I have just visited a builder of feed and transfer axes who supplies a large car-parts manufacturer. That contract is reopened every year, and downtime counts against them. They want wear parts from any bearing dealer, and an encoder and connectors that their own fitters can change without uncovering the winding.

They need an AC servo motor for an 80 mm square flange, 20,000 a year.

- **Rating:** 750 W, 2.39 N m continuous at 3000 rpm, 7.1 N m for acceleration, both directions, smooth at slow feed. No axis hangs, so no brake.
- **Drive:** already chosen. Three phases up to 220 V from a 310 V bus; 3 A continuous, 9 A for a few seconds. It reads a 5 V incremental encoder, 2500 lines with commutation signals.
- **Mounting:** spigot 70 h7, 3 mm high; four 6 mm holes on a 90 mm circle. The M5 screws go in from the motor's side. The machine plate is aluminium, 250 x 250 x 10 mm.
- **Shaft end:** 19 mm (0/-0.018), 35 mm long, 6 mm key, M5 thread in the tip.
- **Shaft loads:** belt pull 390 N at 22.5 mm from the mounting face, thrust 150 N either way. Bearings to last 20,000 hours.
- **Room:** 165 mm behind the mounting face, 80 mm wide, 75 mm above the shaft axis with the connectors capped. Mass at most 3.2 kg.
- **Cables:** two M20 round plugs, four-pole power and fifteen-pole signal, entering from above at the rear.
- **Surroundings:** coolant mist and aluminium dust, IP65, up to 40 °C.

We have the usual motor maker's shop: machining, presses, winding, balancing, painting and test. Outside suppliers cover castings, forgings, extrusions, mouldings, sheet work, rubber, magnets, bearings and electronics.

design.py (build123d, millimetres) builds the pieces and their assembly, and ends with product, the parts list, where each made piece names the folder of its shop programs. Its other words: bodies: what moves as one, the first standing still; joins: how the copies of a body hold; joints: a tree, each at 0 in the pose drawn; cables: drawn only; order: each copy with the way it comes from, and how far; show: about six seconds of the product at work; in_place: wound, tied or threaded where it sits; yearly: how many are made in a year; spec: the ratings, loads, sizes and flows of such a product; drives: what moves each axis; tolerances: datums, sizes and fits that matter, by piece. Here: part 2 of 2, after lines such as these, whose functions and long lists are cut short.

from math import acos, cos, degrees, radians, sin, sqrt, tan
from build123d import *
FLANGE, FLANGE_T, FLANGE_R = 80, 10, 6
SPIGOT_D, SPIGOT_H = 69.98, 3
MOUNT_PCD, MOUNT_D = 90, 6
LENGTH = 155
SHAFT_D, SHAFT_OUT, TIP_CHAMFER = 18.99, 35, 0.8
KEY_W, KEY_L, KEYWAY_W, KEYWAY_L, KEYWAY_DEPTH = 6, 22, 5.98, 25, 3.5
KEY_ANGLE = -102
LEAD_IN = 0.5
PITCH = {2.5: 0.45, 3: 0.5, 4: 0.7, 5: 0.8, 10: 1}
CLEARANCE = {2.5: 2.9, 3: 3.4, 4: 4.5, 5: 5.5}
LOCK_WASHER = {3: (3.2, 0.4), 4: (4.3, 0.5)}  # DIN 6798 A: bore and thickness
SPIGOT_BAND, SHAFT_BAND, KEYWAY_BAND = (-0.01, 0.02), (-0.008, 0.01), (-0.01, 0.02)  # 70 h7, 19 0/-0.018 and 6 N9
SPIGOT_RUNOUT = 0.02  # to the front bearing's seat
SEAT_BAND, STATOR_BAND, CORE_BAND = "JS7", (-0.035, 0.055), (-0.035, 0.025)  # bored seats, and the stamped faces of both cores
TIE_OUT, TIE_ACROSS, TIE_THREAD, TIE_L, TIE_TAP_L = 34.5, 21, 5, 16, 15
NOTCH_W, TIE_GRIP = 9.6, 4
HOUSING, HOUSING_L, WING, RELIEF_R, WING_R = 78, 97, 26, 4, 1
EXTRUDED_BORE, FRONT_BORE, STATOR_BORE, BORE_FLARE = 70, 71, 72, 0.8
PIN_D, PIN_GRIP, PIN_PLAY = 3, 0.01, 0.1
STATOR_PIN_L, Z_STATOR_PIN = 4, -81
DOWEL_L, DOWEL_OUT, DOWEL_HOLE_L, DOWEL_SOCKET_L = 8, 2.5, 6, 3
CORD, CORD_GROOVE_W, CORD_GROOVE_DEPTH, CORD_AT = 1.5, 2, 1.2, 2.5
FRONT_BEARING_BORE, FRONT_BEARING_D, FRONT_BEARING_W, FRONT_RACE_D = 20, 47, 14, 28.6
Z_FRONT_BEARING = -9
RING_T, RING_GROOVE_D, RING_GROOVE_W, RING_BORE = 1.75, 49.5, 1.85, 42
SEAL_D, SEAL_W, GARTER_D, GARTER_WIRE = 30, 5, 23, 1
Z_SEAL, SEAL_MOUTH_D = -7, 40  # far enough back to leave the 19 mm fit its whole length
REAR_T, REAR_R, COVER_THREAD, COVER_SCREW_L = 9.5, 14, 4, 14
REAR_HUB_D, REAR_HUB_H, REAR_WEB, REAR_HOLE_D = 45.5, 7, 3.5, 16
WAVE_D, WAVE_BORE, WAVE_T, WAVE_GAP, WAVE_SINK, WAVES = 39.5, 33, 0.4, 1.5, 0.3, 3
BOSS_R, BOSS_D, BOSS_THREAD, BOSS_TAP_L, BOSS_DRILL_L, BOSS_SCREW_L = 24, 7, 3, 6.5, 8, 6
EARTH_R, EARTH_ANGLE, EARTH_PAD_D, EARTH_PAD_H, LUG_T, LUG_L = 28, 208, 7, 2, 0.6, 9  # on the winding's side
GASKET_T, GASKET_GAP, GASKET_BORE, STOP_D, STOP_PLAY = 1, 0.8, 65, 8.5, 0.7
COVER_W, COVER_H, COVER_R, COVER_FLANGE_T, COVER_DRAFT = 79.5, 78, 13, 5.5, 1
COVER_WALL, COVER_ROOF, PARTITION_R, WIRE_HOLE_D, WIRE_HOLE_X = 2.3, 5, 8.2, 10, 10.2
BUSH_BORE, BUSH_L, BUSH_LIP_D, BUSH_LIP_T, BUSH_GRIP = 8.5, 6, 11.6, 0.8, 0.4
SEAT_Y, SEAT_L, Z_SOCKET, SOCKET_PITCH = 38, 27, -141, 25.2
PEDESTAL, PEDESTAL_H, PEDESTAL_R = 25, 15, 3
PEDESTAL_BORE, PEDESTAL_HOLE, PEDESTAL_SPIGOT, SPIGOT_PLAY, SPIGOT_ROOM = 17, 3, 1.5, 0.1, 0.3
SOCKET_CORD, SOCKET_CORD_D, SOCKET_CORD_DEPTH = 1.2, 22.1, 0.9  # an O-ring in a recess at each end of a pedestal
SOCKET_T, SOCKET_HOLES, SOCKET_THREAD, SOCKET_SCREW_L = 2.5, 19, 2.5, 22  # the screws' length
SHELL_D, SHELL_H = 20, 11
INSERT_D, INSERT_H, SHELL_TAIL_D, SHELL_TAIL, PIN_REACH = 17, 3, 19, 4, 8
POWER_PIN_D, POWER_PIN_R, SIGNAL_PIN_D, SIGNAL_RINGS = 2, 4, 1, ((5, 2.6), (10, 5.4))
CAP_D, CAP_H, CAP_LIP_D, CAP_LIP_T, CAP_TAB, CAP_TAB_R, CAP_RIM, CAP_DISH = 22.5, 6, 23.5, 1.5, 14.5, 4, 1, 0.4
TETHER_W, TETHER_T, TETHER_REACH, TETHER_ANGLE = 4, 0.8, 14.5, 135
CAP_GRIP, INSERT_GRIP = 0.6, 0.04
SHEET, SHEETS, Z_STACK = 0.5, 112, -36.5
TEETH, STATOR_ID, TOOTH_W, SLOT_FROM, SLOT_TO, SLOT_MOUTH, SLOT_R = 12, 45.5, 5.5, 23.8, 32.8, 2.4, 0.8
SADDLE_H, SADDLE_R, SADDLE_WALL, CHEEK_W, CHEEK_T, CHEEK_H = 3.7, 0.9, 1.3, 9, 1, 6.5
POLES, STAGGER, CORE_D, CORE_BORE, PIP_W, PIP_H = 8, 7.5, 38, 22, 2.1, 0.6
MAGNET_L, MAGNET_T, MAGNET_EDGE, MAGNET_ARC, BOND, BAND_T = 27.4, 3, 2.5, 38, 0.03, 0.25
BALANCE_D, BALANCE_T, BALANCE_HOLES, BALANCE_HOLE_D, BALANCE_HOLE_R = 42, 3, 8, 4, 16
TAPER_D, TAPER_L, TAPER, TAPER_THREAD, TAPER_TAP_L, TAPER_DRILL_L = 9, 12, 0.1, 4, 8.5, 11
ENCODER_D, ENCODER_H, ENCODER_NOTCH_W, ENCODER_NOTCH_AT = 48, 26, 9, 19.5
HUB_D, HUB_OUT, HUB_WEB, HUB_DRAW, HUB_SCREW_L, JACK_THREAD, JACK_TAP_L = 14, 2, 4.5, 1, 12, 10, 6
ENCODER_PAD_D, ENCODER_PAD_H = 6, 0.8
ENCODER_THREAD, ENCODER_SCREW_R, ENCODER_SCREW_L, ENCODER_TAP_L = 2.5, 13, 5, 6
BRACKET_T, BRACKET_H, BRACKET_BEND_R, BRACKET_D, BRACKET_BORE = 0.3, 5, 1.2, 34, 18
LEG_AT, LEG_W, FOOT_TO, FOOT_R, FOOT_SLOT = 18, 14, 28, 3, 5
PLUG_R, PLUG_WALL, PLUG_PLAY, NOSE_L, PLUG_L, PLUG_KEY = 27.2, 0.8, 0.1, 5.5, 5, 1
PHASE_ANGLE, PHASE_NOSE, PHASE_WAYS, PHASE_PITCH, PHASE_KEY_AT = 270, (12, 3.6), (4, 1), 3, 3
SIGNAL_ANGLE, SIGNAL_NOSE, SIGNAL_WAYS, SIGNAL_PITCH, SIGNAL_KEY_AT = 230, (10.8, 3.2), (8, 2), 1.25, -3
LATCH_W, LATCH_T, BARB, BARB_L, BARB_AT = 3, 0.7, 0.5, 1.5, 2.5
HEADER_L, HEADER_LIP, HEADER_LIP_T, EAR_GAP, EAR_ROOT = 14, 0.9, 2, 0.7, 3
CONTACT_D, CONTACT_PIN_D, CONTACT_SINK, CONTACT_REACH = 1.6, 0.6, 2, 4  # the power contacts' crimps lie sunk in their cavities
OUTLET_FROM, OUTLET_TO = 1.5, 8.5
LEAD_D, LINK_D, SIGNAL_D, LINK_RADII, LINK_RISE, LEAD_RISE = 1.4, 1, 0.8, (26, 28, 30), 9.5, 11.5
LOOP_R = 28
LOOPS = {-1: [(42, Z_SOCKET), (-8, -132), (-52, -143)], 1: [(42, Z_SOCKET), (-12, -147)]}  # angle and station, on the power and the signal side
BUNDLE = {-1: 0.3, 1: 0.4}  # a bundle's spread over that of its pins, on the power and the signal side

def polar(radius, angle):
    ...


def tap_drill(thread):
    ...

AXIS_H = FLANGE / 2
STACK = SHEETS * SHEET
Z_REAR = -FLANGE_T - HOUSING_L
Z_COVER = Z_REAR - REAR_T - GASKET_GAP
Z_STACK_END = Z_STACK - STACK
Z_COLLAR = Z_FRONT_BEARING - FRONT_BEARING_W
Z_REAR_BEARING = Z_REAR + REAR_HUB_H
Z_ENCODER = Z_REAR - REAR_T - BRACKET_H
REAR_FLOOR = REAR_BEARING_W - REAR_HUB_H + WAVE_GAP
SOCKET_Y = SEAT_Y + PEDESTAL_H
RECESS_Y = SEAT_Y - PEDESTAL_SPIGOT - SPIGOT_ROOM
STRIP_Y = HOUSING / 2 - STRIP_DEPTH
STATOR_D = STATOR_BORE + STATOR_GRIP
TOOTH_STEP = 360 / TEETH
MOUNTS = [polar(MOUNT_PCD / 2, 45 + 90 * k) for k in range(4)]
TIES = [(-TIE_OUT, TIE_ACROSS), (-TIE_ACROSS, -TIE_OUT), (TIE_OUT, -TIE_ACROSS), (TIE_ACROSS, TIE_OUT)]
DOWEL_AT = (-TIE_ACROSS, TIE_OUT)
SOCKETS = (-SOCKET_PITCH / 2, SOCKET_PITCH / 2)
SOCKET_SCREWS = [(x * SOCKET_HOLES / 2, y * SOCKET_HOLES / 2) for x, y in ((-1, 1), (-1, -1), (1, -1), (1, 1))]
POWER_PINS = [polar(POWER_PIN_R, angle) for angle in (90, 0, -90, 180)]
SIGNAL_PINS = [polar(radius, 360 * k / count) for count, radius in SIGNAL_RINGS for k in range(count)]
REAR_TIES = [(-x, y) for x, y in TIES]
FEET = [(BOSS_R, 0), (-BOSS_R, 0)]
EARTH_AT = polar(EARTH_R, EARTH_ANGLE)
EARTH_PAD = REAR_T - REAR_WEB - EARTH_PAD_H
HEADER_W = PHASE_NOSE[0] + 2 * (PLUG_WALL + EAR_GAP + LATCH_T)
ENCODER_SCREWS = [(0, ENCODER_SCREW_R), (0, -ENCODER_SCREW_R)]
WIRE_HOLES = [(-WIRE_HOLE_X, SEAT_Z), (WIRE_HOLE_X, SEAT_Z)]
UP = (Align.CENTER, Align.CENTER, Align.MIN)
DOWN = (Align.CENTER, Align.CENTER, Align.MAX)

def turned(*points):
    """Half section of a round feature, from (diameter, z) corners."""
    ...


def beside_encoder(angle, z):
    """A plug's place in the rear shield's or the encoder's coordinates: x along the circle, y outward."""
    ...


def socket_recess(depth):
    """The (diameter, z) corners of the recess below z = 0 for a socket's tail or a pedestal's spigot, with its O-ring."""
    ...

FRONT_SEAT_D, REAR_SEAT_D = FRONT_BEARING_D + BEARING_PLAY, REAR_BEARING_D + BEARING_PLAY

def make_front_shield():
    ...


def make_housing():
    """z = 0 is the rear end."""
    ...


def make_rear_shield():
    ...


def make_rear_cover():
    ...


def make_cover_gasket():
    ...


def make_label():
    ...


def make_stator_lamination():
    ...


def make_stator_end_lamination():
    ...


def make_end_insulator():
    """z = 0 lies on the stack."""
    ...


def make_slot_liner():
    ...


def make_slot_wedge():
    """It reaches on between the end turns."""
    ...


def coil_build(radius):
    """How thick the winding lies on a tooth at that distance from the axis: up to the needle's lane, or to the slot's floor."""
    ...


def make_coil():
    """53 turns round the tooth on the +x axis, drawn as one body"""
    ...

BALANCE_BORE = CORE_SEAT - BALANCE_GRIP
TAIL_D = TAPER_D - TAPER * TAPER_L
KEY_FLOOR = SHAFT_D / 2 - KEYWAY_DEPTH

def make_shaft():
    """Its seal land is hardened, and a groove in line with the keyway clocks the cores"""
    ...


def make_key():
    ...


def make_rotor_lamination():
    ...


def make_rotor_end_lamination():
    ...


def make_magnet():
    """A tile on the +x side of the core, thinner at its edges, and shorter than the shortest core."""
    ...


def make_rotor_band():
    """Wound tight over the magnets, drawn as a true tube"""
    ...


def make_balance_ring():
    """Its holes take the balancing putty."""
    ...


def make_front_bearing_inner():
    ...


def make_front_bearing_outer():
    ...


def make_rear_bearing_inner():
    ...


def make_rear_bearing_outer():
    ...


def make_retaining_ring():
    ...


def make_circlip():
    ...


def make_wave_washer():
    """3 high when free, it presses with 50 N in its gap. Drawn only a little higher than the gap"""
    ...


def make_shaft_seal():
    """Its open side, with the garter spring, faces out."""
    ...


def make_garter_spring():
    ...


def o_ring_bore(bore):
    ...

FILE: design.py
def o_ring(bore):
    with BuildPart() as ring:
        Torus((o_ring_bore(bore) + CORD) / 2, CORD / 2)
    return ring.part


def make_front_o_ring():
    return o_ring(FRONT_BORE)


def make_rear_o_ring():
    return o_ring(STATOR_BORE)


def make_socket_o_ring():
    with BuildPart() as ring:
        Torus((SHELL_TAIL_D + SOCKET_CORD) / 2, SOCKET_CORD / 2)
    return ring.part


def dowel_pin(length):
    """ISO 2338."""
    with BuildPart() as pin:
        Cylinder(PIN_D / 2, length, align=UP)
        chamfer(pin.edges().filter_by(GeomType.CIRCLE), 0.1 * PIN_D)
    return pin.part


def make_wire_bush():
    """z = 0 is the underside of its lip."""
    d = WIRE_HOLE_D + BUSH_GRIP
    with BuildPart() as bush:
        revolve(turned((BUSH_BORE, BUSH_LIP_T), (BUSH_LIP_D, BUSH_LIP_T), (BUSH_LIP_D, 0), (d, 0), (d, LEAD_IN - BUSH_L),
                       (d - LEAD_IN, -BUSH_L), (BUSH_BORE, -BUSH_L)), Axis.Z)
    return bush.part


# ---------------------------------------------------------------- inner plugs; z = 0 is the mouth of the header


def contact_places(ways, pitch):
    columns, rows = ways
    return [((column - (columns - 1) / 2) * pitch, (row - (rows - 1) / 2) * pitch) for column in range(columns) for row in range(rows)]


def shroud(nose, key_at, length):
    """A header's body, with a lead-in, a slot for the plug's key and a window for its latch."""
    width, depth = nose
    with BuildPart() as body:
        Box(width + 2 * PLUG_WALL, depth + 2 * PLUG_WALL, length, align=DOWN)
        Box(width + PLUG_PLAY, depth + PLUG_PLAY, NOSE_L + PLUG_PLAY, align=DOWN, mode=Mode.SUBTRACT)
        chamfer(body.faces().sort_by(Axis.Z)[-1].inner_wires()[0].edges(), 0.3)
        with Locations((key_at, -depth / 2, 0)):
            Box(PLUG_KEY + 2 * PLUG_PLAY, 2 * PLUG_WALL, NOSE_L + PLUG_PLAY, align=DOWN, mode=Mode.SUBTRACT)
        with Locations((0, depth / 2, -BARB_AT)):
            Box(LATCH_W + 2 * PLUG_PLAY, 2 * PLUG_WALL, BARB_L + PLUG_PLAY, align=DOWN, mode=Mode.SUBTRACT)
    return body.part


def plug(nose, key_at):
    """A crimp housing with its key and latch."""
    width, depth = nose
    face = depth / 2 + PLUG_WALL
    arm, tip = face + PLUG_PLAY, -BARB_AT - BARB_L
    with BuildPart() as body:
        Box(width, depth, NOSE_L, align=DOWN)
        chamfer(body.edges().group_by(Axis.Z)[0], 0.3)
        Box(width + 2 * PLUG_WALL, 2 * face, PLUG_L, align=UP)
        with Locations((key_at, -depth / 2, 0)):
            Box(PLUG_KEY, PLUG_WALL, NOSE_L - 0.3, align=DOWN)
        with BuildSketch(Plane.YZ):
            Polygon((face, PLUG_L), (face, PLUG_L - 1), (arm, PLUG_L - 1), (arm, -BARB_AT), (face - BARB, -BARB_AT), (arm, tip),
                    (arm + LATCH_T, tip), (arm + LATCH_T, PLUG_L), align=None)
        extrude(amount=LATCH_W / 2, both=True)
    return body.part


PHASE_CONTACTS = contact_places(PHASE_WAYS, PHASE_PITCH)
PIN_CRIMP, RECEPTACLE_CRIMP = CONTACT_SINK - HEADER_L - HEADER_LIP_T, PLUG_L - CONTACT_SINK


def make_phase_plug():
    with BuildPart() as housing:
        add(plug(PHASE_NOSE, PHASE_KEY_AT))
        with Locations(*PHASE_CONTACTS):
            Hole(CONTACT_D / 2)
    return housing.part


def make_phase_receptacle():
    with BuildPart() as receptacle:
        revolve(turned((0, RECEPTACLE_CRIMP), (CONTACT_D, RECEPTACLE_CRIMP), (CONTACT_D, 1 - NOSE_L), (CONTACT_PIN_D, 1 - NOSE_L),
                       (CONTACT_PIN_D, 0), (0, 0)), Axis.Z)
    return receptacle.part


def make_phase_pin():
    root, tip = -NOSE_L - CONTACT_SINK, CONTACT_REACH - NOSE_L
    with BuildPart() as pin:
        revolve(turned((0, PIN_CRIMP), (CONTACT_D, PIN_CRIMP), (CONTACT_D, root), (CONTACT_PIN_D, root),
                       (CONTACT_PIN_D, tip - CONTACT_PIN_D), (0, tip)), Axis.Z)
    return pin.part


def make_encoder_plug():
    """Its small contacts, and those of the encoder's header, are left out"""
    return plug(SIGNAL_NOSE, SIGNAL_KEY_AT)


def make_phase_header():
    """It is pushed through the rear shield from the winding's side, up to its lip, and two ears snap out behind the web."""
    body, side, behind_web = PHASE_NOSE[0] / 2 + PLUG_WALL, HEADER_W / 2, REAR_WEB - HEADER_L
    ear = [(body, 0), (body, -EAR_ROOT), (side - LATCH_T, -EAR_ROOT), (side - LATCH_T, behind_web), (side + PLUG_PLAY + BARB, behind_web),
           (side, behind_web + 2 * BARB_L), (side, -LEAD_IN), (side - LEAD_IN, 0)]
    lip = [(body, behind_web - LEAD_IN), (body, -HEADER_L - HEADER_LIP_T), (side + HEADER_LIP, -HEADER_L - HEADER_LIP_T),
           (side + HEADER_LIP, -HEADER_L), (side, -HEADER_L), (side, behind_web - LEAD_IN)]
    with BuildPart() as header:
        add(shroud(PHASE_NOSE, PHASE_KEY_AT, HEADER_L + HEADER_LIP_T))
        with BuildSketch(Plane.XZ):
            Polygon(*ear, align=None)
            Polygon(*lip, align=None)
            mirror(about=Plane.YZ)
        extrude(amount=PHASE_NOSE[1] / 2 + PLUG_WALL, both=True)
        with Locations(*PHASE_CONTACTS):
            Hole(CONTACT_D / 2)
    return header.part


# ---------------------------------------------------------------- encoder


def make_encoder():
    """The can. It stands on two pads at z = 0, which leave the bracket free to flex; two notches let a driver reach its feet."""
    with BuildPart() as can:
        with Locations((0, 0, ENCODER_PAD_H)):
            Cylinder(ENCODER_D / 2, ENCODER_H - ENCODER_PAD_H, align=UP)
        fillet(can.edges().group_by(Axis.Z)[-1], 1)
        with BuildSketch():
            with PolarLocations(ENCODER_NOTCH_AT + ENCODER_NOTCH_W / 2, 2):
                RectangleRounded(ENCODER_NOTCH_W, ENCODER_NOTCH_W, 1)
        extrude(amount=ENCODER_H, mode=Mode.SUBTRACT)
        with Locations(beside_encoder(SIGNAL_ANGLE, OUTLET_TO)):
            add(shroud(SIGNAL_NOSE, SIGNAL_KEY_AT, OUTLET_TO - OUTLET_FROM))
            with Locations((0, -SIGNAL_NOSE[1] / 2 - PLUG_WALL, 0)):
                Box(SIGNAL_NOSE[0], 2, OUTLET_TO - OUTLET_FROM, align=(Align.CENTER, Align.MAX, Align.MAX))
        Hole(HUB_D / 2 + 0.05)
        with Locations(*ENCODER_SCREWS):
            Cylinder(ENCODER_PAD_D / 2, ENCODER_PAD_H, align=UP)
            Cylinder(ENCODER_THREAD / 2, ENCODER_TAP_L, align=UP, mode=Mode.SUBTRACT)
    return can.part


HUB_SEAT = TAPER_L + HUB_DRAW + HUB_WEB - HUB_OUT


def make_encoder_hub():
    """Its bore is the 9 mm, 1:10 encoder taper. A screw in its M10 x 1 back-off thread bears on the slackened hub screw, and jacks it off."""
    floor, hole, pocket, runout = HUB_SEAT - HUB_WEB, CLEARANCE[TAPER_THREAD], tap_drill(JACK_THREAD), ENCODER_H - JACK_TAP_L
    with BuildPart() as hub:
        revolve(turned((TAPER_D, -HUB_OUT), (HUB_D, -HUB_OUT), (HUB_D, ENCODER_H), (JACK_THREAD, ENCODER_H), (JACK_THREAD, runout), (pocket, runout),
                       (pocket, HUB_SEAT), (hole, HUB_SEAT), (hole, floor), (TAIL_D - TAPER * HUB_DRAW, floor)), Axis.Z)
    return hub.part


def bracket_outline(reach, slot_at):
    """The bracket from above, or its flat blank."""
    with BuildSketch() as outline:
        Circle(BRACKET_D / 2)
        RectangleRounded(2 * reach, LEG_W, FOOT_R)
        Circle(BRACKET_BORE / 2, mode=Mode.SUBTRACT)
        with Locations(*ENCODER_SCREWS):
            Circle(CLEARANCE[ENCODER_THREAD] / 2, mode=Mode.SUBTRACT)
        with PolarLocations(slot_at, 2):
            SlotCenterToCenter(FOOT_SLOT, CLEARANCE[BOSS_THREAD], rotation=90, mode=Mode.SUBTRACT)
    return outline.sketch


def make_encoder_bracket():
    """z = 0 is the underside of its feet. Stiff in twist, it gives along the axis."""
    low, high = BRACKET_T / 2, BRACKET_H - BRACKET_T / 2
    with BuildPart() as bracket:
        with BuildSketch(Plane.XZ):
            with BuildLine():
                FilletPolyline((-FOOT_TO, low), (-LEG_AT, low), (-LEG_AT, high), (LEG_AT, high), (LEG_AT, low), (FOOT_TO, low),
                               radius=BRACKET_BEND_R + BRACKET_T / 2)
            trace(line_width=BRACKET_T)
        extrude(amount=BRACKET_D / 2 + 1, both=True)
        extrude(bracket_outline(FOOT_TO, BOSS_R), BRACKET_H, mode=Mode.INTERSECT)
    return bracket.part


def make_earth_lug():
    with BuildPart() as lug:
        with BuildSketch():
            Circle(BOSS_THREAD)
            Rectangle(BOSS_THREAD, LUG_L, align=(Align.CENTER, Align.MIN))
            Circle(BOSS_THREAD / 2 + 0.1, mode=Mode.SUBTRACT)
        extrude(amount=LUG_T)
        with Locations(Location((0, LUG_L, BOSS_THREAD / 2 + 0.1), (90, 0, 0))):
            Cylinder(BOSS_THREAD / 2, LUG_L / 2, align=UP)
    return lug.part


# ---------------------------------------------------------------- sockets, each drawn upright along z


def socket_face(bore, hole):
    with BuildSketch() as face:
        RectangleRounded(PEDESTAL, PEDESTAL, PEDESTAL_R)
        Circle(bore / 2, mode=Mode.SUBTRACT)
        with Locations(*SOCKET_SCREWS):
            Circle(hole / 2, mode=Mode.SUBTRACT)
    return face.sketch


PEDESTAL_FOOT = [(SHELL_TAIL_D - 0.6, -PEDESTAL_SPIGOT), (SHELL_TAIL_D, 0.3 - PEDESTAL_SPIGOT), (SHELL_TAIL_D, 0)]
PEDESTAL_TOP = [(d, PEDESTAL_H + z) for d, z in socket_recess(SHELL_TAIL + SPIGOT_ROOM)]


def make_pedestal():
    """z = 0 is its foot. Both ends are turned bare, so that the socket's shell is clamped and earthed to the cover through metal."""
    with BuildPart() as pedestal:
        extrude(socket_face(PEDESTAL_BORE, PEDESTAL_HOLE), PEDESTAL_H)
        revolve(turned((PEDESTAL_BORE, -PEDESTAL_SPIGOT), *PEDESTAL_FOOT, (PEDESTAL_BORE, 0)), Axis.Z)
        revolve(turned((0, PEDESTAL_H), *PEDESTAL_TOP, (0, PEDESTAL_TOP[-1][1])), Axis.Z, mode=Mode.SUBTRACT)
    return pedestal.part


def make_socket_shell():
    """Four-hole flange and a keyed M20 x 1 barrel."""
    with BuildPart() as shell:
        extrude(socket_face(INSERT_D, CLEARANCE[SOCKET_THREAD]), SOCKET_T)
        chamfer(shell.faces().sort_by(Axis.Z)[-1].outer_wire().edges(), 0.3)
        revolve(turned((INSERT_D, -SHELL_TAIL), (SHELL_TAIL_D, -SHELL_TAIL), (SHELL_TAIL_D, 0), (SHELL_D, 0), (SHELL_D, SHELL_H - LEAD_IN),
                       (SHELL_D - 2 * LEAD_IN, SHELL_H), (INSERT_D, SHELL_H)), Axis.Z)
        with Locations((0, INSERT_D / 2, INSERT_H)):
            Box(2, 2, SHELL_H - INSERT_H - 1, align=UP)
    return shell.part


def socket_insert(pins, pin_d):
    with BuildPart() as insert:
        with BuildSketch(Plane.XY.offset(-SHELL_TAIL)):
            Circle((INSERT_D + INSERT_GRIP) / 2)
            with Locations(*pins):
                Circle((pin_d - INSERT_GRIP) / 2, mode=Mode.SUBTRACT)
        extrude(amount=SHELL_TAIL + INSERT_H)
    return insert.part


def socket_pin(d):
    """A round-nosed pin above, a plain solder end below."""
    with BuildPart() as pin:
        Cylinder(d / 2, 2 * PIN_REACH)
        fillet(pin.edges().group_by(Axis.Z)[-1], 0.4 * d)
    return pin.part


def make_power_insert():
    return socket_insert(POWER_PINS, POWER_PIN_D)


def make_signal_insert():
    return socket_insert(SIGNAL_PINS, SIGNAL_PIN_D)


def make_power_pin():
    return socket_pin(POWER_PIN_D)


def make_signal_pin():
    return socket_pin(SIGNAL_PIN_D)


def cap_lip(inset):
    """The cap's top, drawn out to a pull tab on the -x side."""
    radius, nose, at = CAP_LIP_D / 2 - inset, CAP_TAB_R - inset, CAP_TAB_R - CAP_TAB
    angle = degrees(acos((radius - nose) / at))
    (x, y), (u, v) = polar(radius, angle), polar(nose, angle)
    with BuildSketch() as lip:
        with BuildLine():
            ThreePointArc((x, y), (radius, 0), (x, -y))
            Line((x, -y), (at + u, -v))
            ThreePointArc((at + u, -v), (at - nose, 0), (at + u, v))
            Line((at + u, v), (x, y))
        make_face()
    return lip.sketch


def make_dust_cap():
    """z = 0 is the socket flange's underside. Its top is dished inside a rim. The tether hangs down the +x side to a ring round the barrel."""
    top, bore = SHELL_H + CAP_LIP_T, SHELL_D - CAP_GRIP
    rim = top - CAP_H
    ring = rim - TETHER_T - 0.2
    with BuildPart() as cap:
        with BuildSketch(Plane.XY.offset(SHELL_H)):
            add(cap_lip(0))
        extrude(amount=CAP_LIP_T)
        fillet(cap.edges().group_by(Axis.Z)[-1], 0.5)
        with BuildSketch(Plane.XY.offset(top)):
            add(cap_lip(CAP_RIM))
        extrude(amount=-CAP_DISH, mode=Mode.SUBTRACT)
        for low, high in ((rim, SHELL_H), (ring, ring + TETHER_T)):
            revolve(turned((bore, low), (CAP_D, low), (CAP_D, high), (bore, high)), Axis.Z)
        with BuildSketch(Plane.XZ):
            with BuildLine():
                root, low, high = CAP_D / 2 - 0.3, ring + TETHER_T / 2, SHELL_H + TETHER_T / 2
                FilletPolyline((root, high), (TETHER_REACH - 1.5, high), (TETHER_REACH, low), (root, low), radius=1.2)
            trace(line_width=TETHER_T)
        extrude(amount=TETHER_W / 2, both=True)
    return cap.part


# ---------------------------------------------------------------- screws


def cap_screw(d, length):
    """ISO 4762."""
    head, key = {3: (5.5, 2.5), 4: (7, 3), 5: (8.5, 4)}[d]
    with BuildPart() as screw:
        revolve(turned((0, d), (head - 0.16 * d, d), (head, 0.9 * d), (head, 0), (d, 0), (d, 0.12 * d - length), (0.76 * d, -length), (0, -length)), Axis.Z)
        with BuildSketch(Plane.XY.offset(d)):
            RegularPolygon(key / 2, 6, major_radius=False)
        extrude(amount=-0.55 * d, mode=Mode.SUBTRACT)
    return screw.part


def lock_washer(d):
    """DIN 6798 A, pressed flat"""
    bore, thickness = LOCK_WASHER[d]
    with BuildPart() as washer:
        with BuildSketch():
            Circle(d)
            Circle(bore / 2, mode=Mode.SUBTRACT)
            with PolarLocations(d, 2 * d + 3):
                Rectangle(d / 2, thickness, mode=Mode.SUBTRACT)
        extrude(amount=thickness)
    return washer.part


def pan_screw(d, length):
    """ISO 7045."""
    head, height = 2 * d, 0.84 * d
    with BuildPart() as screw:
        Cylinder(head / 2, height, align=UP)
        fillet(screw.edges().group_by(Axis.Z)[-1], height / 2)
        Cylinder(d / 2, length, align=DOWN)
        chamfer(screw.edges().group_by(Axis.Z)[0], 0.12 * d)
        with BuildSketch(Plane.XY.offset(height)):
            Rectangle(d, d / 4)
            Rectangle(d / 4, d)
        extrude(amount=-0.6 * height, mode=Mode.SUBTRACT)
    return screw.part


# ---------------------------------------------------------------- places

MOTOR = Plane(origin=(0, 0, AXIS_H), x_dir=(0, 1, 0), z_dir=(1, 0, 0)).location
STATOR_ANGLE, LEAD_TEETH = -90, 5  # the notch is on top, and the first coil lies so many teeth before the phase header
FIRST_TOOTH = 180 - PHASE_ANGLE - LEAD_TEETH * TOOTH_STEP
TOOTH_ANGLES = [FIRST_TOOTH + k * TOOTH_STEP for k in range(TEETH)]
ROW = SHEETS // 2
POLE_ANGLES = [[KEY_ANGLE + (row - 0.5) * STAGGER + 360 * k / POLES for k in range(POLES)] for row in (0, 1)]
GASKET_SINK = (GASKET_T - GASKET_GAP) / 2


def ahead(z, angle=0, x=0, y=0):
    """A place at that station, facing the shaft's tip."""
    return MOTOR * Location((x, y, z), (0, 0, angle))


def behind(z, angle=0, x=0, y=0):
    """A place at that station, facing backward."""
    return MOTOR * Location((0, 0, z), (0, 180, 0)) * Location((x, y, 0), (0, 0, angle))


def on_top(x, y, z=Z_SOCKET):
    """A place above the axis, facing up."""
    return MOTOR * Location((x, y, z), (-90, 0, 0))


TURNED_OVER = Rotation(180, 0, 0)
PHASE_MOUTH = behind(Z_REAR) * beside_encoder(PHASE_ANGLE, REAR_T - REAR_WEB + HEADER_L)
SIGNAL_MOUTH = behind(Z_ENCODER) * beside_encoder(SIGNAL_ANGLE, OUTLET_TO)
EARTH_PLACE = behind(Z_REAR - EARTH_PAD, EARTH_ANGLE + 180, *EARTH_AT) * TURNED_OVER


if __name__ == "__main__":
    stator_sheet, rotor_sheet, rotor_end_sheet = make_stator_lamination(), make_rotor_lamination(), make_rotor_end_lamination()
    insulator, liner, coil, magnet, balance_ring = make_end_insulator(), make_slot_liner(), make_coil(), make_magnet(), make_balance_ring()
    pedestal, socket_o_ring, shell, dust_cap = make_pedestal(), make_socket_o_ring(), make_socket_shell(), make_dust_cap()
    power_pin, signal_pin, wire_bush, wedge = make_power_pin(), make_signal_pin(), make_wire_bush(), make_slot_wedge()
    body_screw, cover_screw, boss_screw = cap_screw(TIE_THREAD, TIE_L), cap_screw(COVER_THREAD, COVER_SCREW_L), cap_screw(BOSS_THREAD, BOSS_SCREW_L)
    socket_screw, encoder_screw = pan_screw(SOCKET_THREAD, SOCKET_SCREW_L), pan_screw(ENCODER_THREAD, ENCODER_SCREW_L)
    power, signal = [on_top(x, SOCKET_Y) for x in SOCKETS]
    cores = [ahead(Z_STACK, KEY_ANGLE), ahead(Z_STACK_END, KEY_ANGLE) * TURNED_OVER]
    cover_washer, phase_pin, receptacle = lock_washer(COVER_THREAD), make_phase_pin(), make_phase_receptacle()
    z_back = Z_REAR - REAR_T

    assembly = Compound(children=[
        ahead(Z_REAR) * make_housing(),  # Housing-1
        ahead(0) * make_front_shield(),  # Front shield-1
        behind(Z_REAR) * make_rear_shield(),  # Rear shield-1
        behind(Z_COVER) * make_rear_cover(),  # Rear cover-1
        behind(z_back + GASKET_SINK) * make_cover_gasket(),  # Cover gasket-1
        on_top(0, STRIP_Y, Z_REAR + HOUSING_L / 2) * make_label(),  # Label-1
        on_top(0, STRIP_Y - STATOR_PIN_L, Z_STATOR_PIN) * dowel_pin(STATOR_PIN_L),  # Stator pin-1
        ahead(Z_REAR - DOWEL_OUT, 0, *DOWEL_AT) * dowel_pin(DOWEL_L),  # Shield dowel-1
        *[ahead(TIE_GRIP - FLANGE_T, 0, *at) * body_screw for at in TIES],  # Body screw
        *[behind(Z_REAR - TIE_GRIP, 0, *at) * body_screw for at in REAR_TIES],  # Body screw
        *[behind(Z_COVER - COVER_FLANGE_T, 0, *at) * cover_washer for at in MOUNTS],  # Cover washer
        *[behind(Z_COVER - COVER_FLANGE_T - LOCK_WASHER[COVER_THREAD][1], 0, *at) * cover_screw for at in MOUNTS],  # Cover screw
        ahead(-FLANGE_T - CORD_AT) * make_front_o_ring(),  # Front O-ring-1
        ahead(Z_REAR + CORD_AT) * make_rear_o_ring(),  # Rear O-ring-1
        *[ahead(Z_STACK_END + k * SHEET, STATOR_ANGLE) * stator_sheet for k in range(SHEETS - 1)],  # Stator lamination
        ahead(Z_STACK - SHEET, STATOR_ANGLE) * make_stator_end_lamination(),  # Stator end lamination-1
        ahead(Z_STACK, STATOR_ANGLE) * insulator,  # End insulator-1
        ahead(Z_STACK_END, STATOR_ANGLE) * TURNED_OVER * insulator,  # End insulator-2
        *[ahead(Z_STACK - STACK / 2, angle + TOOTH_STEP / 2) * liner for angle in TOOTH_ANGLES],  # Slot liner
        *[ahead(Z_STACK - STACK / 2, angle) * coil for angle in TOOTH_ANGLES],  # Coil
        *[ahead(Z_STACK - STACK / 2, angle + TOOTH_STEP / 2) * wedge for angle in TOOTH_ANGLES],  # Slot wedge
        ahead(0, KEY_ANGLE) * make_shaft(),  # Shaft-1
        ahead(0, KEY_ANGLE) * make_key(),  # Key-1
        *[core * Pos(0, 0, -SHEET) * rotor_end_sheet for core in cores],  # Rotor end lamination
        *[core * Pos(0, 0, -(k + 1) * SHEET) * rotor_sheet for core in cores for k in range(1, ROW)],  # Rotor lamination
        *[ahead(Z_STACK - (row + 0.5) * STACK / 2, angle) * magnet for row in (0, 1) for angle in POLE_ANGLES[row]],  # Magnet
        ahead(Z_STACK_END) * make_rotor_band(),  # Rotor band-1
        *[ahead(z, KEY_ANGLE) * balance_ring for z in (Z_STACK, Z_STACK_END - BALANCE_T)],  # Balance ring
        ahead(Z_COLLAR) * make_front_bearing_inner(),  # Front bearing inner-1
        ahead(Z_COLLAR) * make_front_bearing_outer(),  # Front bearing outer-1
        ahead(Z_COLLAR - RING_T, 90) * make_retaining_ring(),  # Retaining ring-1
        ahead(Z_FRONT_BEARING, 90) * make_circlip(),  # Circlip-1
        behind(Z_REAR_BEARING) * make_rear_bearing_inner(),  # Rear bearing inner-1
        behind(Z_REAR_BEARING) * make_rear_bearing_outer(),  # Rear bearing outer-1
        ahead(Z_REAR - REAR_FLOOR - WAVE_SINK / 2) * make_wave_washer(),  # Wave washer-1
        ahead(Z_SEAL) * make_shaft_seal(),  # Shaft seal-1
        ahead(Z_SEAL + SEAL_W - GARTER_WIRE) * make_garter_spring(),  # Garter spring-1
        PHASE_MOUTH * make_phase_header(),  # Phase header-1
        PHASE_MOUTH * make_phase_plug(),  # Phase plug-1
        *[PHASE_MOUTH * Location(at) * phase_pin for at in PHASE_CONTACTS],  # Phase pin
        *[PHASE_MOUTH * Location(at) * receptacle for at in PHASE_CONTACTS],  # Phase receptacle
        SIGNAL_MOUTH * make_encoder_plug(),  # Encoder plug-1
        EARTH_PLACE * make_earth_lug(),  # Earth lug-1
        EARTH_PLACE * Pos(0, 0, LUG_T) * lock_washer(BOSS_THREAD),  # Earth washer-1
        EARTH_PLACE * Pos(0, 0, LUG_T + LOCK_WASHER[BOSS_THREAD][1]) * boss_screw,  # Earth screw-1
        behind(Z_ENCODER) * make_encoder(),  # Encoder-1
        behind(Z_ENCODER) * make_encoder_hub(),  # Encoder hub-1
        behind(Z_ENCODER - HUB_SEAT) * cap_screw(TAPER_THREAD, HUB_SCREW_L),  # Hub screw-1
        behind(z_back) * make_encoder_bracket(),  # Encoder bracket-1
        *[ahead(Z_ENCODER + BRACKET_T, 0, *at) * encoder_screw for at in ENCODER_SCREWS],  # Encoder screw
        *[behind(z_back - BRACKET_T, 0, *at) * boss_screw for at in FEET],  # Bracket screw
        *[on_top(x, RECESS_Y) * wire_bush for x, _ in WIRE_HOLES],  # Wire bush
        *[on_top(x, SEAT_Y) * pedestal for x in SOCKETS],  # Pedestal
        *[on_top(x, y - SOCKET_CORD_DEPTH / 2) * socket_o_ring for y in (SEAT_Y, SOCKET_Y) for x in SOCKETS],  # Socket O-ring
        power * shell,  # Power socket-1
        power * make_power_insert(),  # Power insert-1
        *[power * Location(at) * power_pin for at in POWER_PINS],  # Power pin
        signal * shell,  # Signal socket-1
        signal * make_signal_insert(),  # Signal insert-1
        *[signal * Location(at) * signal_pin for at in SIGNAL_PINS],  # Signal pin
        *[place * Pos(*at, SOCKET_T) * socket_screw for place in (power, signal) for at in SOCKET_SCREWS],  # Socket screw
        *[place * Rotation(0, 0, TETHER_ANGLE) * dust_cap for place in (power, signal)],  # Dust cap
    ])


# ---------------------------------------------------------------- wiring


def way(place, point, direction):
    """A point of a wire with its heading, both given in a piece's own coordinates."""
    start = (place * Location(point)).position
    return ["frame", list(start), list((place * Location(Vector(point) + Vector(direction))).position - start)]


def coil_end(tooth, side, heading):
    """Where the wire of a coil starts (side -1) or ends (side 1), on its rear end turn."""
    radius = LINK_RADII[tooth % 3]
    return way(ahead(Z_STACK_END, TOOTH_ANGLES[tooth]), (radius, side * 1.5, -SADDLE_H - coil_build(radius)), heading)


def link(first, first_side, second, second_side):
    """A sleeved link from one coil to a later one, laced over the end turns."""
    radius = (LINK_RADII[first % 3] + LINK_RADII[second % 3]) / 2
    over = [way(ahead(Z_STACK_END, TOOTH_ANGLES[k]), (radius, 0, -LINK_RISE), (0, 1, 0)) for k in range(first + 1, second)]
    return {"d": LINK_D, "finish": "white plastic",
            "through": [coil_end(first, first_side, (0, 1, -0.7)), *over, coil_end(second, second_side, (0, 1, 0.7))]}


def contact(side, pin):
    """Where a socket's pin has its contact in the inner plug of the power (-1) or the signal (1) side."""
    pins, ways, pitch = {-1: (POWER_PINS, PHASE_WAYS, PHASE_PITCH), 1: (SIGNAL_PINS, SIGNAL_WAYS, SIGNAL_PITCH)}[side]
    return contact_places(ways, pitch)[sorted(pins, key=lambda at: (round(-side * at[1], 1), at[0])).index(pin)]


def on_loop(side, pin, angle, z):
    """A wire's place in its bundle, which hangs beside the encoder. The angle counts upward from that side."""
    x, y = polar(1, angle)
    across = Plane(origin=(side * LOOP_R * x, LOOP_R * y, z), x_dir=(side * x, y, 0), z_dir=(-side * y, x, 0))
    return way(MOTOR * across.location, Vector(pin) * side * BUNDLE[side], (0, 0, -1))

def pigtail(side, pin, d, colour):
    """From a socket's pin down through pedestal and bush, and round the encoder to an inner plug. The cover draws back 35 before it is taut."""
    solder_cup = way(on_top(side * SOCKET_PITCH / 2, SOCKET_Y), (*pin, -PIN_REACH), (0, 0, -1))
    in_bush = [way(on_top(side * (WIRE_HOLE_X + 1), RECESS_Y - depth), Vector(pin) * BUNDLE[side], (0, 0, -1)) for depth in (0, BUSH_L)]
    mouth, stations = (PHASE_MOUTH, (PLUG_L, RECEPTACLE_CRIMP)) if side < 0 else (SIGNAL_MOUTH, (PLUG_L,))
    in_plug = [way(mouth, (*contact(side, pin), z), (0, 0, -1)) for z in stations]
    return {"d": d, "finish": f"{colour} plastic", "through": [solder_cup, *in_bush, *[on_loop(side, pin, *at) for at in LOOPS[side]], *in_plug]}


def in_header(pin):
    return [way(PHASE_MOUTH, (*contact(-1, pin), z), (0, 0, 1)) for z in (PIN_CRIMP - CONTACT_SINK, PIN_CRIMP)]


def phase_lead(phase):
    """From a phase's first coil over the end turns to the header; with the shield turned back a quarter, it reaches 30 out of the housing."""
    over = [way(ahead(Z_STACK_END, TOOTH_ANGLES[k]), (LINK_RADII[phase], 0, -LEAD_RISE), (0, 1, 0)) for k in range(phase + 1, LEAD_TEETH)]
    return {"d": LEAD_D, "finish": f"{POWER_COLOURS[phase + 1]} plastic", "through": [coil_end(phase, -1, (0, 1, -1)), *over, *in_header(POWER_PINS[phase + 1])]}


def earth_lead():
    barrel = way(EARTH_PLACE, (0, LUG_L, BOSS_THREAD / 2), (0, 1, 0))
    crest = way(PHASE_MOUTH, (HEADER_W / 2 + 1.5, -1.5, -HEADER_L - HEADER_LIP_T - 5), (-1, 0.45, 0))
    return {"d": LEAD_D, "finish": f"{POWER_COLOURS[0]} plastic", "through": [barrel, crest, *in_header(POWER_PINS[0])]}


# ---------------------------------------------------------------- product


def copies(name, count, first=1):
    return [f"{name}-{k}" for k in range(first, first + count)]


def put(names, direction, travel):
    return {"put": [names] if isinstance(names, str) else names, "from": list(direction), "travel": travel}


def radial(angle):
    return (0, *polar(1, angle))


def made(folder, material, finish, **more):
    return {"folder": folder, "material": material, "finish": finish, **more}


def bought(name, material, finish, grams, **more):
    return {"bought": name, "material": material, "finish": finish, "grams": grams, **more}


def fit(d, z, band, **more):
    """A toleranced round face about a piece's axis, by a point on its +y side."""
    return {"at": [0, d / 2, z], "size": band, **more}


FRONT, BACK, ABOVE = (1, 0, 0), (-1, 0, 0), (0, 0, 1)
STATOR_SHEETS = copies("Stator lamination", SHEETS - 1) + ["Stator end lamination-1"]
ROTOR_ROWS = [[f"Rotor end lamination-{row + 1}", *copies("Rotor lamination", ROW - 1, row * (ROW - 1) + 1)] for row in (0, 1)]
ROTOR_SHEETS = ROTOR_ROWS[0] + ROTOR_ROWS[1]
MAGNETS, COILS, LINERS, WEDGES = copies("Magnet", 2 * POLES), copies("Coil", TEETH), copies("Slot liner", TEETH), copies("Slot wedge", TEETH)
POWER_SOCKET = ["Power socket-1", "Power insert-1", *copies("Power pin", len(POWER_PINS))]
SIGNAL_SOCKET = ["Signal socket-1", "Signal insert-1", *copies("Signal pin", len(SIGNAL_PINS))]
PHASE_HEADER = ["Phase header-1", *copies("Phase pin", len(PHASE_CONTACTS))]
PHASE_PLUG = ["Phase plug-1", *copies("Phase receptacle", len(PHASE_CONTACTS))]
ENCODER = "incremental encoder 48 mm, 2500 lines with 8-pole commutation tracks, 5 V 0.2 A, 16-way header, 9 mm taper hub with back-off thread"
POWER = "keyed flange socket M20, 4 pins, 500 V 10 A, IP67"
SIGNAL = "keyed flange socket M20, 15 pins, 60 V 2 A, IP67"
HEADER = "panel-mount crimp connector, 4 ways, 3 mm pitch, keyed, 600 V 8.5 A, 125 C"
PLUG = "latching crimp plug, 4 ways, 3 mm pitch, keyed, 600 V 8.5 A, 125 C"
SEAL = "rotary shaft seal DIN 3760 A 20x30x5 FKM"
POWER_COLOURS = ("green", "red", "yellow", "blue")
SIGNAL_COLOURS = ("grey", "red", "black", "blue", "green", "yellow", "blue", "green", "yellow", "brown", "grey", "white", "brown", "grey", "white")

product = {
    "name": "AC servo motor, 80 mm frame, 750 W",
    "yearly": 20000,
    "pieces": {
        "Housing": made("housing", "aluminium 6063-T6", "black paint"),
        "Front shield": made("front_shield", "aluminium A380", "black paint"),
        "Rear shield": made("rear_shield", "aluminium A380", "black paint"),
        "Rear cover": made("rear_cover", "aluminium A380", "black paint"),
        "Cover gasket": made("cover_gasket", "rubber NBR", "black rubber"),
        "Label": made("label", "PET", "#c8d0da plastic"),
        "Stator lamination": made("stator_lamination", "electrical steel M400-50A", "steel"),
        "Stator end lamination": made("stator_end_lamination", "electrical steel M400-50A", "steel"),
        "End insulator": made("end_insulator", "PA6-GF30 V0", "#e6dcc0 plastic"),
        "Slot liner": made("slot_liner", "PET", "white plastic", flexible=True),
        "Slot wedge": made("slot_wedge", "PA6-GF30 V0", "#e6dcc0 plastic"),
        "Shaft": made("shaft", "steel C45", "steel"),
        "Rotor lamination": made("rotor_lamination", "electrical steel M400-50A", "steel"),
        "Rotor end lamination": made("rotor_end_lamination", "electrical steel M400-50A", "steel"),
        "Balance ring": made("balance_ring", "aluminium 6061-T6", "aluminium"),
        "Encoder bracket": made("encoder_bracket", "stainless spring steel 301", "stainless steel", flexible=True),
        "Pedestal": made("pedestal", "aluminium 6063-T6", "black paint"),
        # 1.9 ohm a phase and 55 V per 1000 rpm. Warm, 2.39 N m at the shaft takes 2.9 A and 65 W in the copper.
        "Coil": bought("enamelled copper winding wire 0.6 mm, class F, 53 turns, 220 V 3 A", "copper", "copper", 19.6),
        "Magnet": bought(f"NdFeB arc magnet N42SH, {MAGNET_L} long, nickel plated", "steel", "nickel", 7.8),
        "Rotor band": bought("glass-fibre banding tape 0.25 mm, resin impregnated", "glass fibre", "#d8c890 plastic", 3.5),
        "Key": bought("parallel key DIN 6885 AB 6x6x22", "steel C45", "steel", 6),
        "Front bearing inner": {"bought": "BEARING 6204", "grams": 30},
        "Front bearing outer": {"bought": "BEARING 6204", "grams": 76},
        "Rear bearing inner": {"bought": "BEARING 6203", "grams": 19},
        "Rear bearing outer": {"bought": "BEARING 6203", "grams": 46},
        "Retaining ring": bought("internal circlip DIN 472 47x1.75", "spring steel", "blackened steel", 7, flexible=True),
        "Circlip": bought("external circlip DIN 471 20x1.2", "spring steel", "blackened steel", 1.4, flexible=True),
        "Wave washer": bought("wave spring washer 33x39.5x0.4, free height 3, for a 40 mm bearing", "spring steel", "blackened steel", 1.2, flexible=True),
        "Shaft seal": bought(SEAL, "rubber FKM", "#8c3a22 rubber", 3.5),
        "Garter spring": bought(SEAL, "stainless steel 304", "stainless steel", 0.3),
        "Front O-ring": {"bought": f"ORING {o_ring_bore(FRONT_BORE)}x{CORD}", "material": "rubber NBR"},
        "Rear O-ring": {"bought": f"ORING {o_ring_bore(STATOR_BORE)}x{CORD}", "material": "rubber NBR"},
        "Socket O-ring": {"bought": f"ORING {SHELL_TAIL_D}x{SOCKET_CORD}", "material": "rubber NBR"},
        "Stator pin": {"bought": f"ISO2338 {PIN_D}x{STATOR_PIN_L}"},
        "Shield dowel": {"bought": f"ISO2338 {PIN_D}x{DOWEL_L}"},
        "Phase header": bought(HEADER, "PA6 V0", "white plastic", 1.1),
        "Phase pin": bought(HEADER, "brass C360", "tin", 0.1),
        "Phase plug": bought(PLUG, "PA6 V0", "white plastic", 0.6),
        "Phase receptacle": bought(PLUG, "brass C360", "tin", 0.1),
        "Encoder plug": bought("latching crimp plug, 16 ways, 1.25 mm pitch, keyed, 50 V 1 A", "PA6 V0", "white plastic", 0.6),
        "Wire bush": bought(f"push-in rubber grommet {BUSH_BORE}x{WIRE_HOLE_D}x{BUSH_L}", "rubber NBR", "black rubber", 0.2),
        "Earth lug": bought("crimp ring terminal M3, 0.5 to 1 mm2, protective earth", "copper", "tin", 0.5),
        "Encoder": bought(ENCODER, "aluminium A380", "dark grey paint", 80, threads=[
            {"male": False, "d": ENCODER_THREAD, "pitch": PITCH[ENCODER_THREAD], "from": [*at, 0], "to": [*at, ENCODER_TAP_L]} for at in ENCODER_SCREWS]),
        "Encoder hub": bought(ENCODER, "stainless steel 303", "stainless steel", 22, threads=[
            {"male": False, "d": JACK_THREAD, "pitch": PITCH[JACK_THREAD], "from": [0, 0, ENCODER_H], "to": [0, 0, ENCODER_H - JACK_TAP_L]}]),
        "Power socket": bought(POWER, "zinc", "nickel", 13),
        "Power insert": bought(POWER, "PBT-GF30 V0", "black plastic", 2.3),
        "Power pin": bought(POWER, "brass C360", "gold", 0.4),
        "Signal socket": bought(SIGNAL, "zinc", "nickel", 13),
        "Signal insert": bought(SIGNAL, "PBT-GF30 V0", "black plastic", 2.3),
        "Signal pin": bought(SIGNAL, "brass C360", "gold", 0.1),
        "Dust cap": bought("tethered dust cap for an M20 flange socket", "rubber EPDM", "#1a1c22 rubber", 1.5),
        # Cover, pedestals and shells are earthed through their bare, clamped faces; the washers lock the cover's screws.
        "Cover washer": bought("serrated lock washer DIN 6798 A 4.3", "spring steel", "zinc steel", 0.12),
        "Earth washer": bought("serrated lock washer DIN 6798 A 3.2", "spring steel", "zinc steel", 0.06),
        # Screws without a lock washer go in with thread-locking adhesive.
        "Body screw": {"bought": f"ISO4762 M{TIE_THREAD}x{TIE_L}", "finish": "blackened steel"},
        "Cover screw": {"bought": f"ISO4762 M{COVER_THREAD}x{COVER_SCREW_L}", "finish": "blackened steel"},
        "Hub screw": {"bought": f"ISO4762 M{TAPER_THREAD}x{HUB_SCREW_L}"},
        "Bracket screw": {"bought": f"ISO4762 M{BOSS_THREAD}x{BOSS_SCREW_L}"},
        "Earth screw": {"bought": f"ISO4762 M{BOSS_THREAD}x{BOSS_SCREW_L}"},
        "Encoder screw": {"bought": f"ISO7045 M{ENCODER_THREAD}x{ENCODER_SCREW_L}"},
        "Socket screw": {"bought": f"ISO7045 M{SOCKET_THREAD}x{SOCKET_SCREW_L}", "finish": "nickel"},
    },
    "bodies": {
        "frame": ["Housing-1"],
        "rotor": ["Shaft-1", "Key-1", *ROTOR_SHEETS, *MAGNETS, "Rotor band-1", *copies("Balance ring", 2), "Front bearing inner-1",
                  "Rear bearing inner-1", "Circlip-1", "Encoder hub-1", "Hub screw-1"],
    },
    "joins": [
        # Interlocks make one solid stack of the sheets. The stator's is shrunk into the heated housing, and the rotor's two,
        # each 28 long, are pressed onto the shaft. Here each sheet is joined on its own
        *[[sheet, "Housing-1", "press"] for sheet in STATOR_SHEETS],
        # Each coil is wound round its tooth, over liners and insulators, and varnished fast to them all
        *[[coil, insulator, "tie"] for coil in COILS for insulator in copies("End insulator", 2)],
        # The same varnish bonds each wedge to its liner.
        *[[wedge, liner, "glue"] for wedge, liner in zip(WEDGES, LINERS)],
        *[[pin, "Housing-1", "press"] for pin in ("Stator pin-1", "Shield dowel-1")],
        # Retaining compound keeps the locating bearing on its shoulder and stops it creeping; the ring behind it is the safeguard.
        ["Front bearing outer-1", "Front shield-1", "glue"],
        *[[name, "Shaft-1", "press"] for name in (*ROTOR_SHEETS, *copies("Balance ring", 2), "Front bearing inner-1", "Rear bearing inner-1", "Key-1")],
        *[[magnet, ROTOR_ROWS[k // POLES][ROW // 2 + 1], "glue"] for k, magnet in enumerate(MAGNETS)],
        *[["Rotor band-1", magnet, "tie"] for magnet in MAGNETS],
        ["Circlip-1", "Shaft-1", "snap"],
        ["Retaining ring-1", "Front shield-1", "snap"],
        ["Shaft seal-1", "Front shield-1", "press"],
        ["Phase header-1", "Rear shield-1", "snap"],
        ["Phase plug-1", "Phase header-1", "snap"],
        ["Encoder plug-1", "Encoder-1", "snap"],
        *[[bush, "Rear cover-1", "press"] for bush in copies("Wire bush", 2)],
        *[[part, insert, "press"] for shell, insert, *pins in (POWER_SOCKET, SIGNAL_SOCKET) for part in (shell, *pins)],
        ["Label-1", "Housing-1", "glue"],
        ["Dust cap-1", "Power socket-1", "press"],
        ["Dust cap-2", "Signal socket-1", "press"],
    ],
    "tolerances": {
        "Front shield": {"features": [fit(SPIGOT_D, SPIGOT_H / 2, SPIGOT_BAND, position=SPIGOT_RUNOUT),
                                      fit(FRONT_SEAT_D, Z_COLLAR + FRONT_BEARING_W / 2, SEAT_BAND)]},
        "Housing": {"features": [fit(STATOR_BORE, HOUSING_L / 2, SEAT_BAND)]},
        "Shaft": {"features": [fit(SHAFT_D, SHAFT_OUT / 2, SHAFT_BAND),
                               {"at": [KEY_FLOOR + KEYWAY_DEPTH / 2, 0, SHAFT_OUT - KEYWAY_L + (KEY_W - KEYWAY_W) / 2], "size": KEYWAY_BAND}]},
        "Balance ring": {"features": [fit(BALANCE_BORE, BALANCE_T / 2, SEAT_BAND)]},
        **{name: {"features": [fit(STATOR_D, SHEET / 2, STATOR_BAND)]} for name in ("Stator lamination", "Stator end lamination")},
        **{name: {"features": [fit(CORE_BORE, SHEET / 2, CORE_BAND)]} for name in ("Rotor lamination", "Rotor end lamination")},
    },
    "joints": [{"name": "shaft", "type": "hinge", "on": "frame", "moves": "rotor", "at": [0, 0, AXIS_H], "axis": list(FRONT)}],
    "drives": [{"joint": "shaft", "by": ["Coil-1", "Magnet-1"], "rated": 2.39, "peak": 7.1, "speed": 3000 * 6, "brake": False}],
    # Supply: the servo drive in its cabinet, which also holds the fuses, the current and overload limits and the stop circuit that cuts the phases.
    # Power rail: three phases to 220 V, 3 A rated and 9 A for seconds at peak; power socket pins 2, 3, 4 (U, V, W) by 0.5 mm2 wires to the
    #   phase plug, and from its header to coils 1, 2, 3. Every third coil is in series, and coils 10, 11 and 12 end in the star point.
    #   Pin 1 is earth, through the same plug to the lug on the rear shield.
    # Encoder rail: 5 V, 0.2 A on signal socket pins 2 and 3; pin 1 is the screen. All fifteen wires end in the encoder's plug.
    #   Pins 4 to 6 take A, B, Z to the drive's input and 7 to 9 their inverses; 10 to 12 take U, V, W and 13 to 15 theirs.
    "cables": [
        *[phase_lead(phase) for phase in range(3)],
        earth_lead(),
        *[link(tooth, 1, tooth + 3, -1) for tooth in range(TEETH - 3)],
        *[link(tooth, 1, tooth + 1, 1) for tooth in (TEETH - 3, TEETH - 2)],
        *[pigtail(-1, pin, LEAD_D, colour) for pin, colour in zip(POWER_PINS, POWER_COLOURS)],
        *[pigtail(1, pin, SIGNAL_D, colour) for pin, colour in zip(SIGNAL_PINS, SIGNAL_COLOURS)],
    ],
    "order": [
        {"group": "stator", "steps": [
            {"put": STATOR_SHEETS[:1]},
            *[put(sheet, FRONT, 5) for sheet in STATOR_SHEETS[1:]],
            put("End insulator-1", FRONT, 10),
            put(LINERS, BACK, 70),
            put("End insulator-2", BACK, 10),
            {"put": COILS, "in_place": "wound"},
            put(WEDGES, BACK, 75),
        ]},
        *[{"group": f"core {row + 1}", "steps": [{"put": sheets[:1]}, *[put(sheet, side, 5) for sheet in sheets[1:]]]}
          for row, (sheets, side) in enumerate(zip(ROTOR_ROWS, (BACK, FRONT)))],
        {"group": "rotor", "steps": [
            {"put": ["Shaft-1"]},
            *[put(name, BACK, 100) for name in ("Balance ring-1", "@core 1", "@core 2", "Balance ring-2")],
            *[put(magnet, radial(angle), 10) for magnet, angle in zip(MAGNETS, POLE_ANGLES[0] + POLE_ANGLES[1])],
            {"put": ["Rotor band-1"], "in_place": "wound"},
            put(["Rear bearing inner-1", "Rear bearing outer-1"], BACK, 35),
        ]},
        {"group": "front end", "steps": [
            {"put": ["Front shield-1"]},
            put(["Front bearing inner-1", "Front bearing outer-1"], BACK, 20),
            put("Retaining ring-1", BACK, 10),
            put("Front O-ring-1", BACK, 12),
            put("@rotor", BACK, 65),
            put("Circlip-1", FRONT, 47),
            put(["Shaft seal-1", "Garter spring-1"], FRONT, 45),
        ]},
        {"group": "rear end", "steps": [
            {"put": ["Rear shield-1"]},
            put(PHASE_HEADER, FRONT, 30),
            *[put(name, FRONT, 20) for name in ("Earth lug-1", "Earth washer-1", "Earth screw-1")],
            put("Wave washer-1", FRONT, 16),
            put("Rear O-ring-1", FRONT, 8),
        ]},
        {"group": "encoder", "steps": [
            {"put": ["Encoder-1", "Encoder hub-1"]},
            put("Encoder bracket-1", FRONT, 10),
            put(copies("Encoder screw", 2), FRONT, 12),
        ]},
        # The sockets come with their pigtails. The crimped ends are threaded through on the bench, and then clicked into their plugs.
        {"group": "cover", "steps": [
            {"put": ["Rear cover-1"]},
            *[put(name, ABOVE, 25) for name in (*copies("Wire bush", 2), *copies("Socket O-ring", 2), *copies("Pedestal", 2), *copies("Socket O-ring", 2, 3))],
            put(POWER_SOCKET, ABOVE, 15),
            put(SIGNAL_SOCKET, ABOVE, 15),
            put(copies("Socket screw", 8), ABOVE, 40),
        ]},
        {"put": ["Housing-1"]},
        put("Stator pin-1", ABOVE, 10),
        put("Shield dowel-1", BACK, 10),
        put("@stator", BACK, 85),
        put("@front end", FRONT, 125),
        put(copies("Body screw", 4), FRONT, 25),
        # The three phase leads are clicked into the header as the shield is offered up.
        put("@rear end", BACK, 35),
        put(copies("Body screw", 4, 5), BACK, 25),
        # A direct current holds the rotor on a pole while the hub is turned on its taper to the index; the slotted feet trim what is left.
        put("@encoder", BACK, 20),
        put("Hub screw-1", BACK, 25),
        put(copies("Bracket screw", 2), BACK, 40),
        put("Cover gasket-1", BACK, 35),
        put(PHASE_PLUG, BACK, 25),
        put("Encoder plug-1", BACK, 25),
        put("@cover", BACK, 35),
        put(copies("Cover washer", 4), BACK, 35),
        put(copies("Cover screw", 4), BACK, 50),
        put(copies("Dust cap", 2), ABOVE, 15),
        put("Key-1", radial(KEY_ANGLE), 10),
        put("Label-1", ABOVE, 5),
    ],
    "show": [
        {"move": {"shaft": 90}, "seconds": 0.8},
        {"move": {"shaft": 180}, "seconds": 0.8},
        {"move": {"shaft": 1260}, "seconds": 2.4, "steady": True},
        {"move": {"shaft": 0}, "seconds": 2},
    ],
    "spec": {
        "size": [LENGTH + SHAFT_OUT, FLANGE, None],
        "grams": 2910,
        "volts": 220,
        "watts": 750,
        "ip": 65,
        "mates": [["Front shield-1", f"PCD {MOUNT_PCD}"]],
        "loads": [{"joint": "shaft", "newton_metres": 7.1},
                  {"on": "Shaft-1", "newtons": 390, "way": [0, 0, -1], "at": [SHAFT_OUT - KEYWAY_L / 2, 0, AXIS_H]}],
    },
}
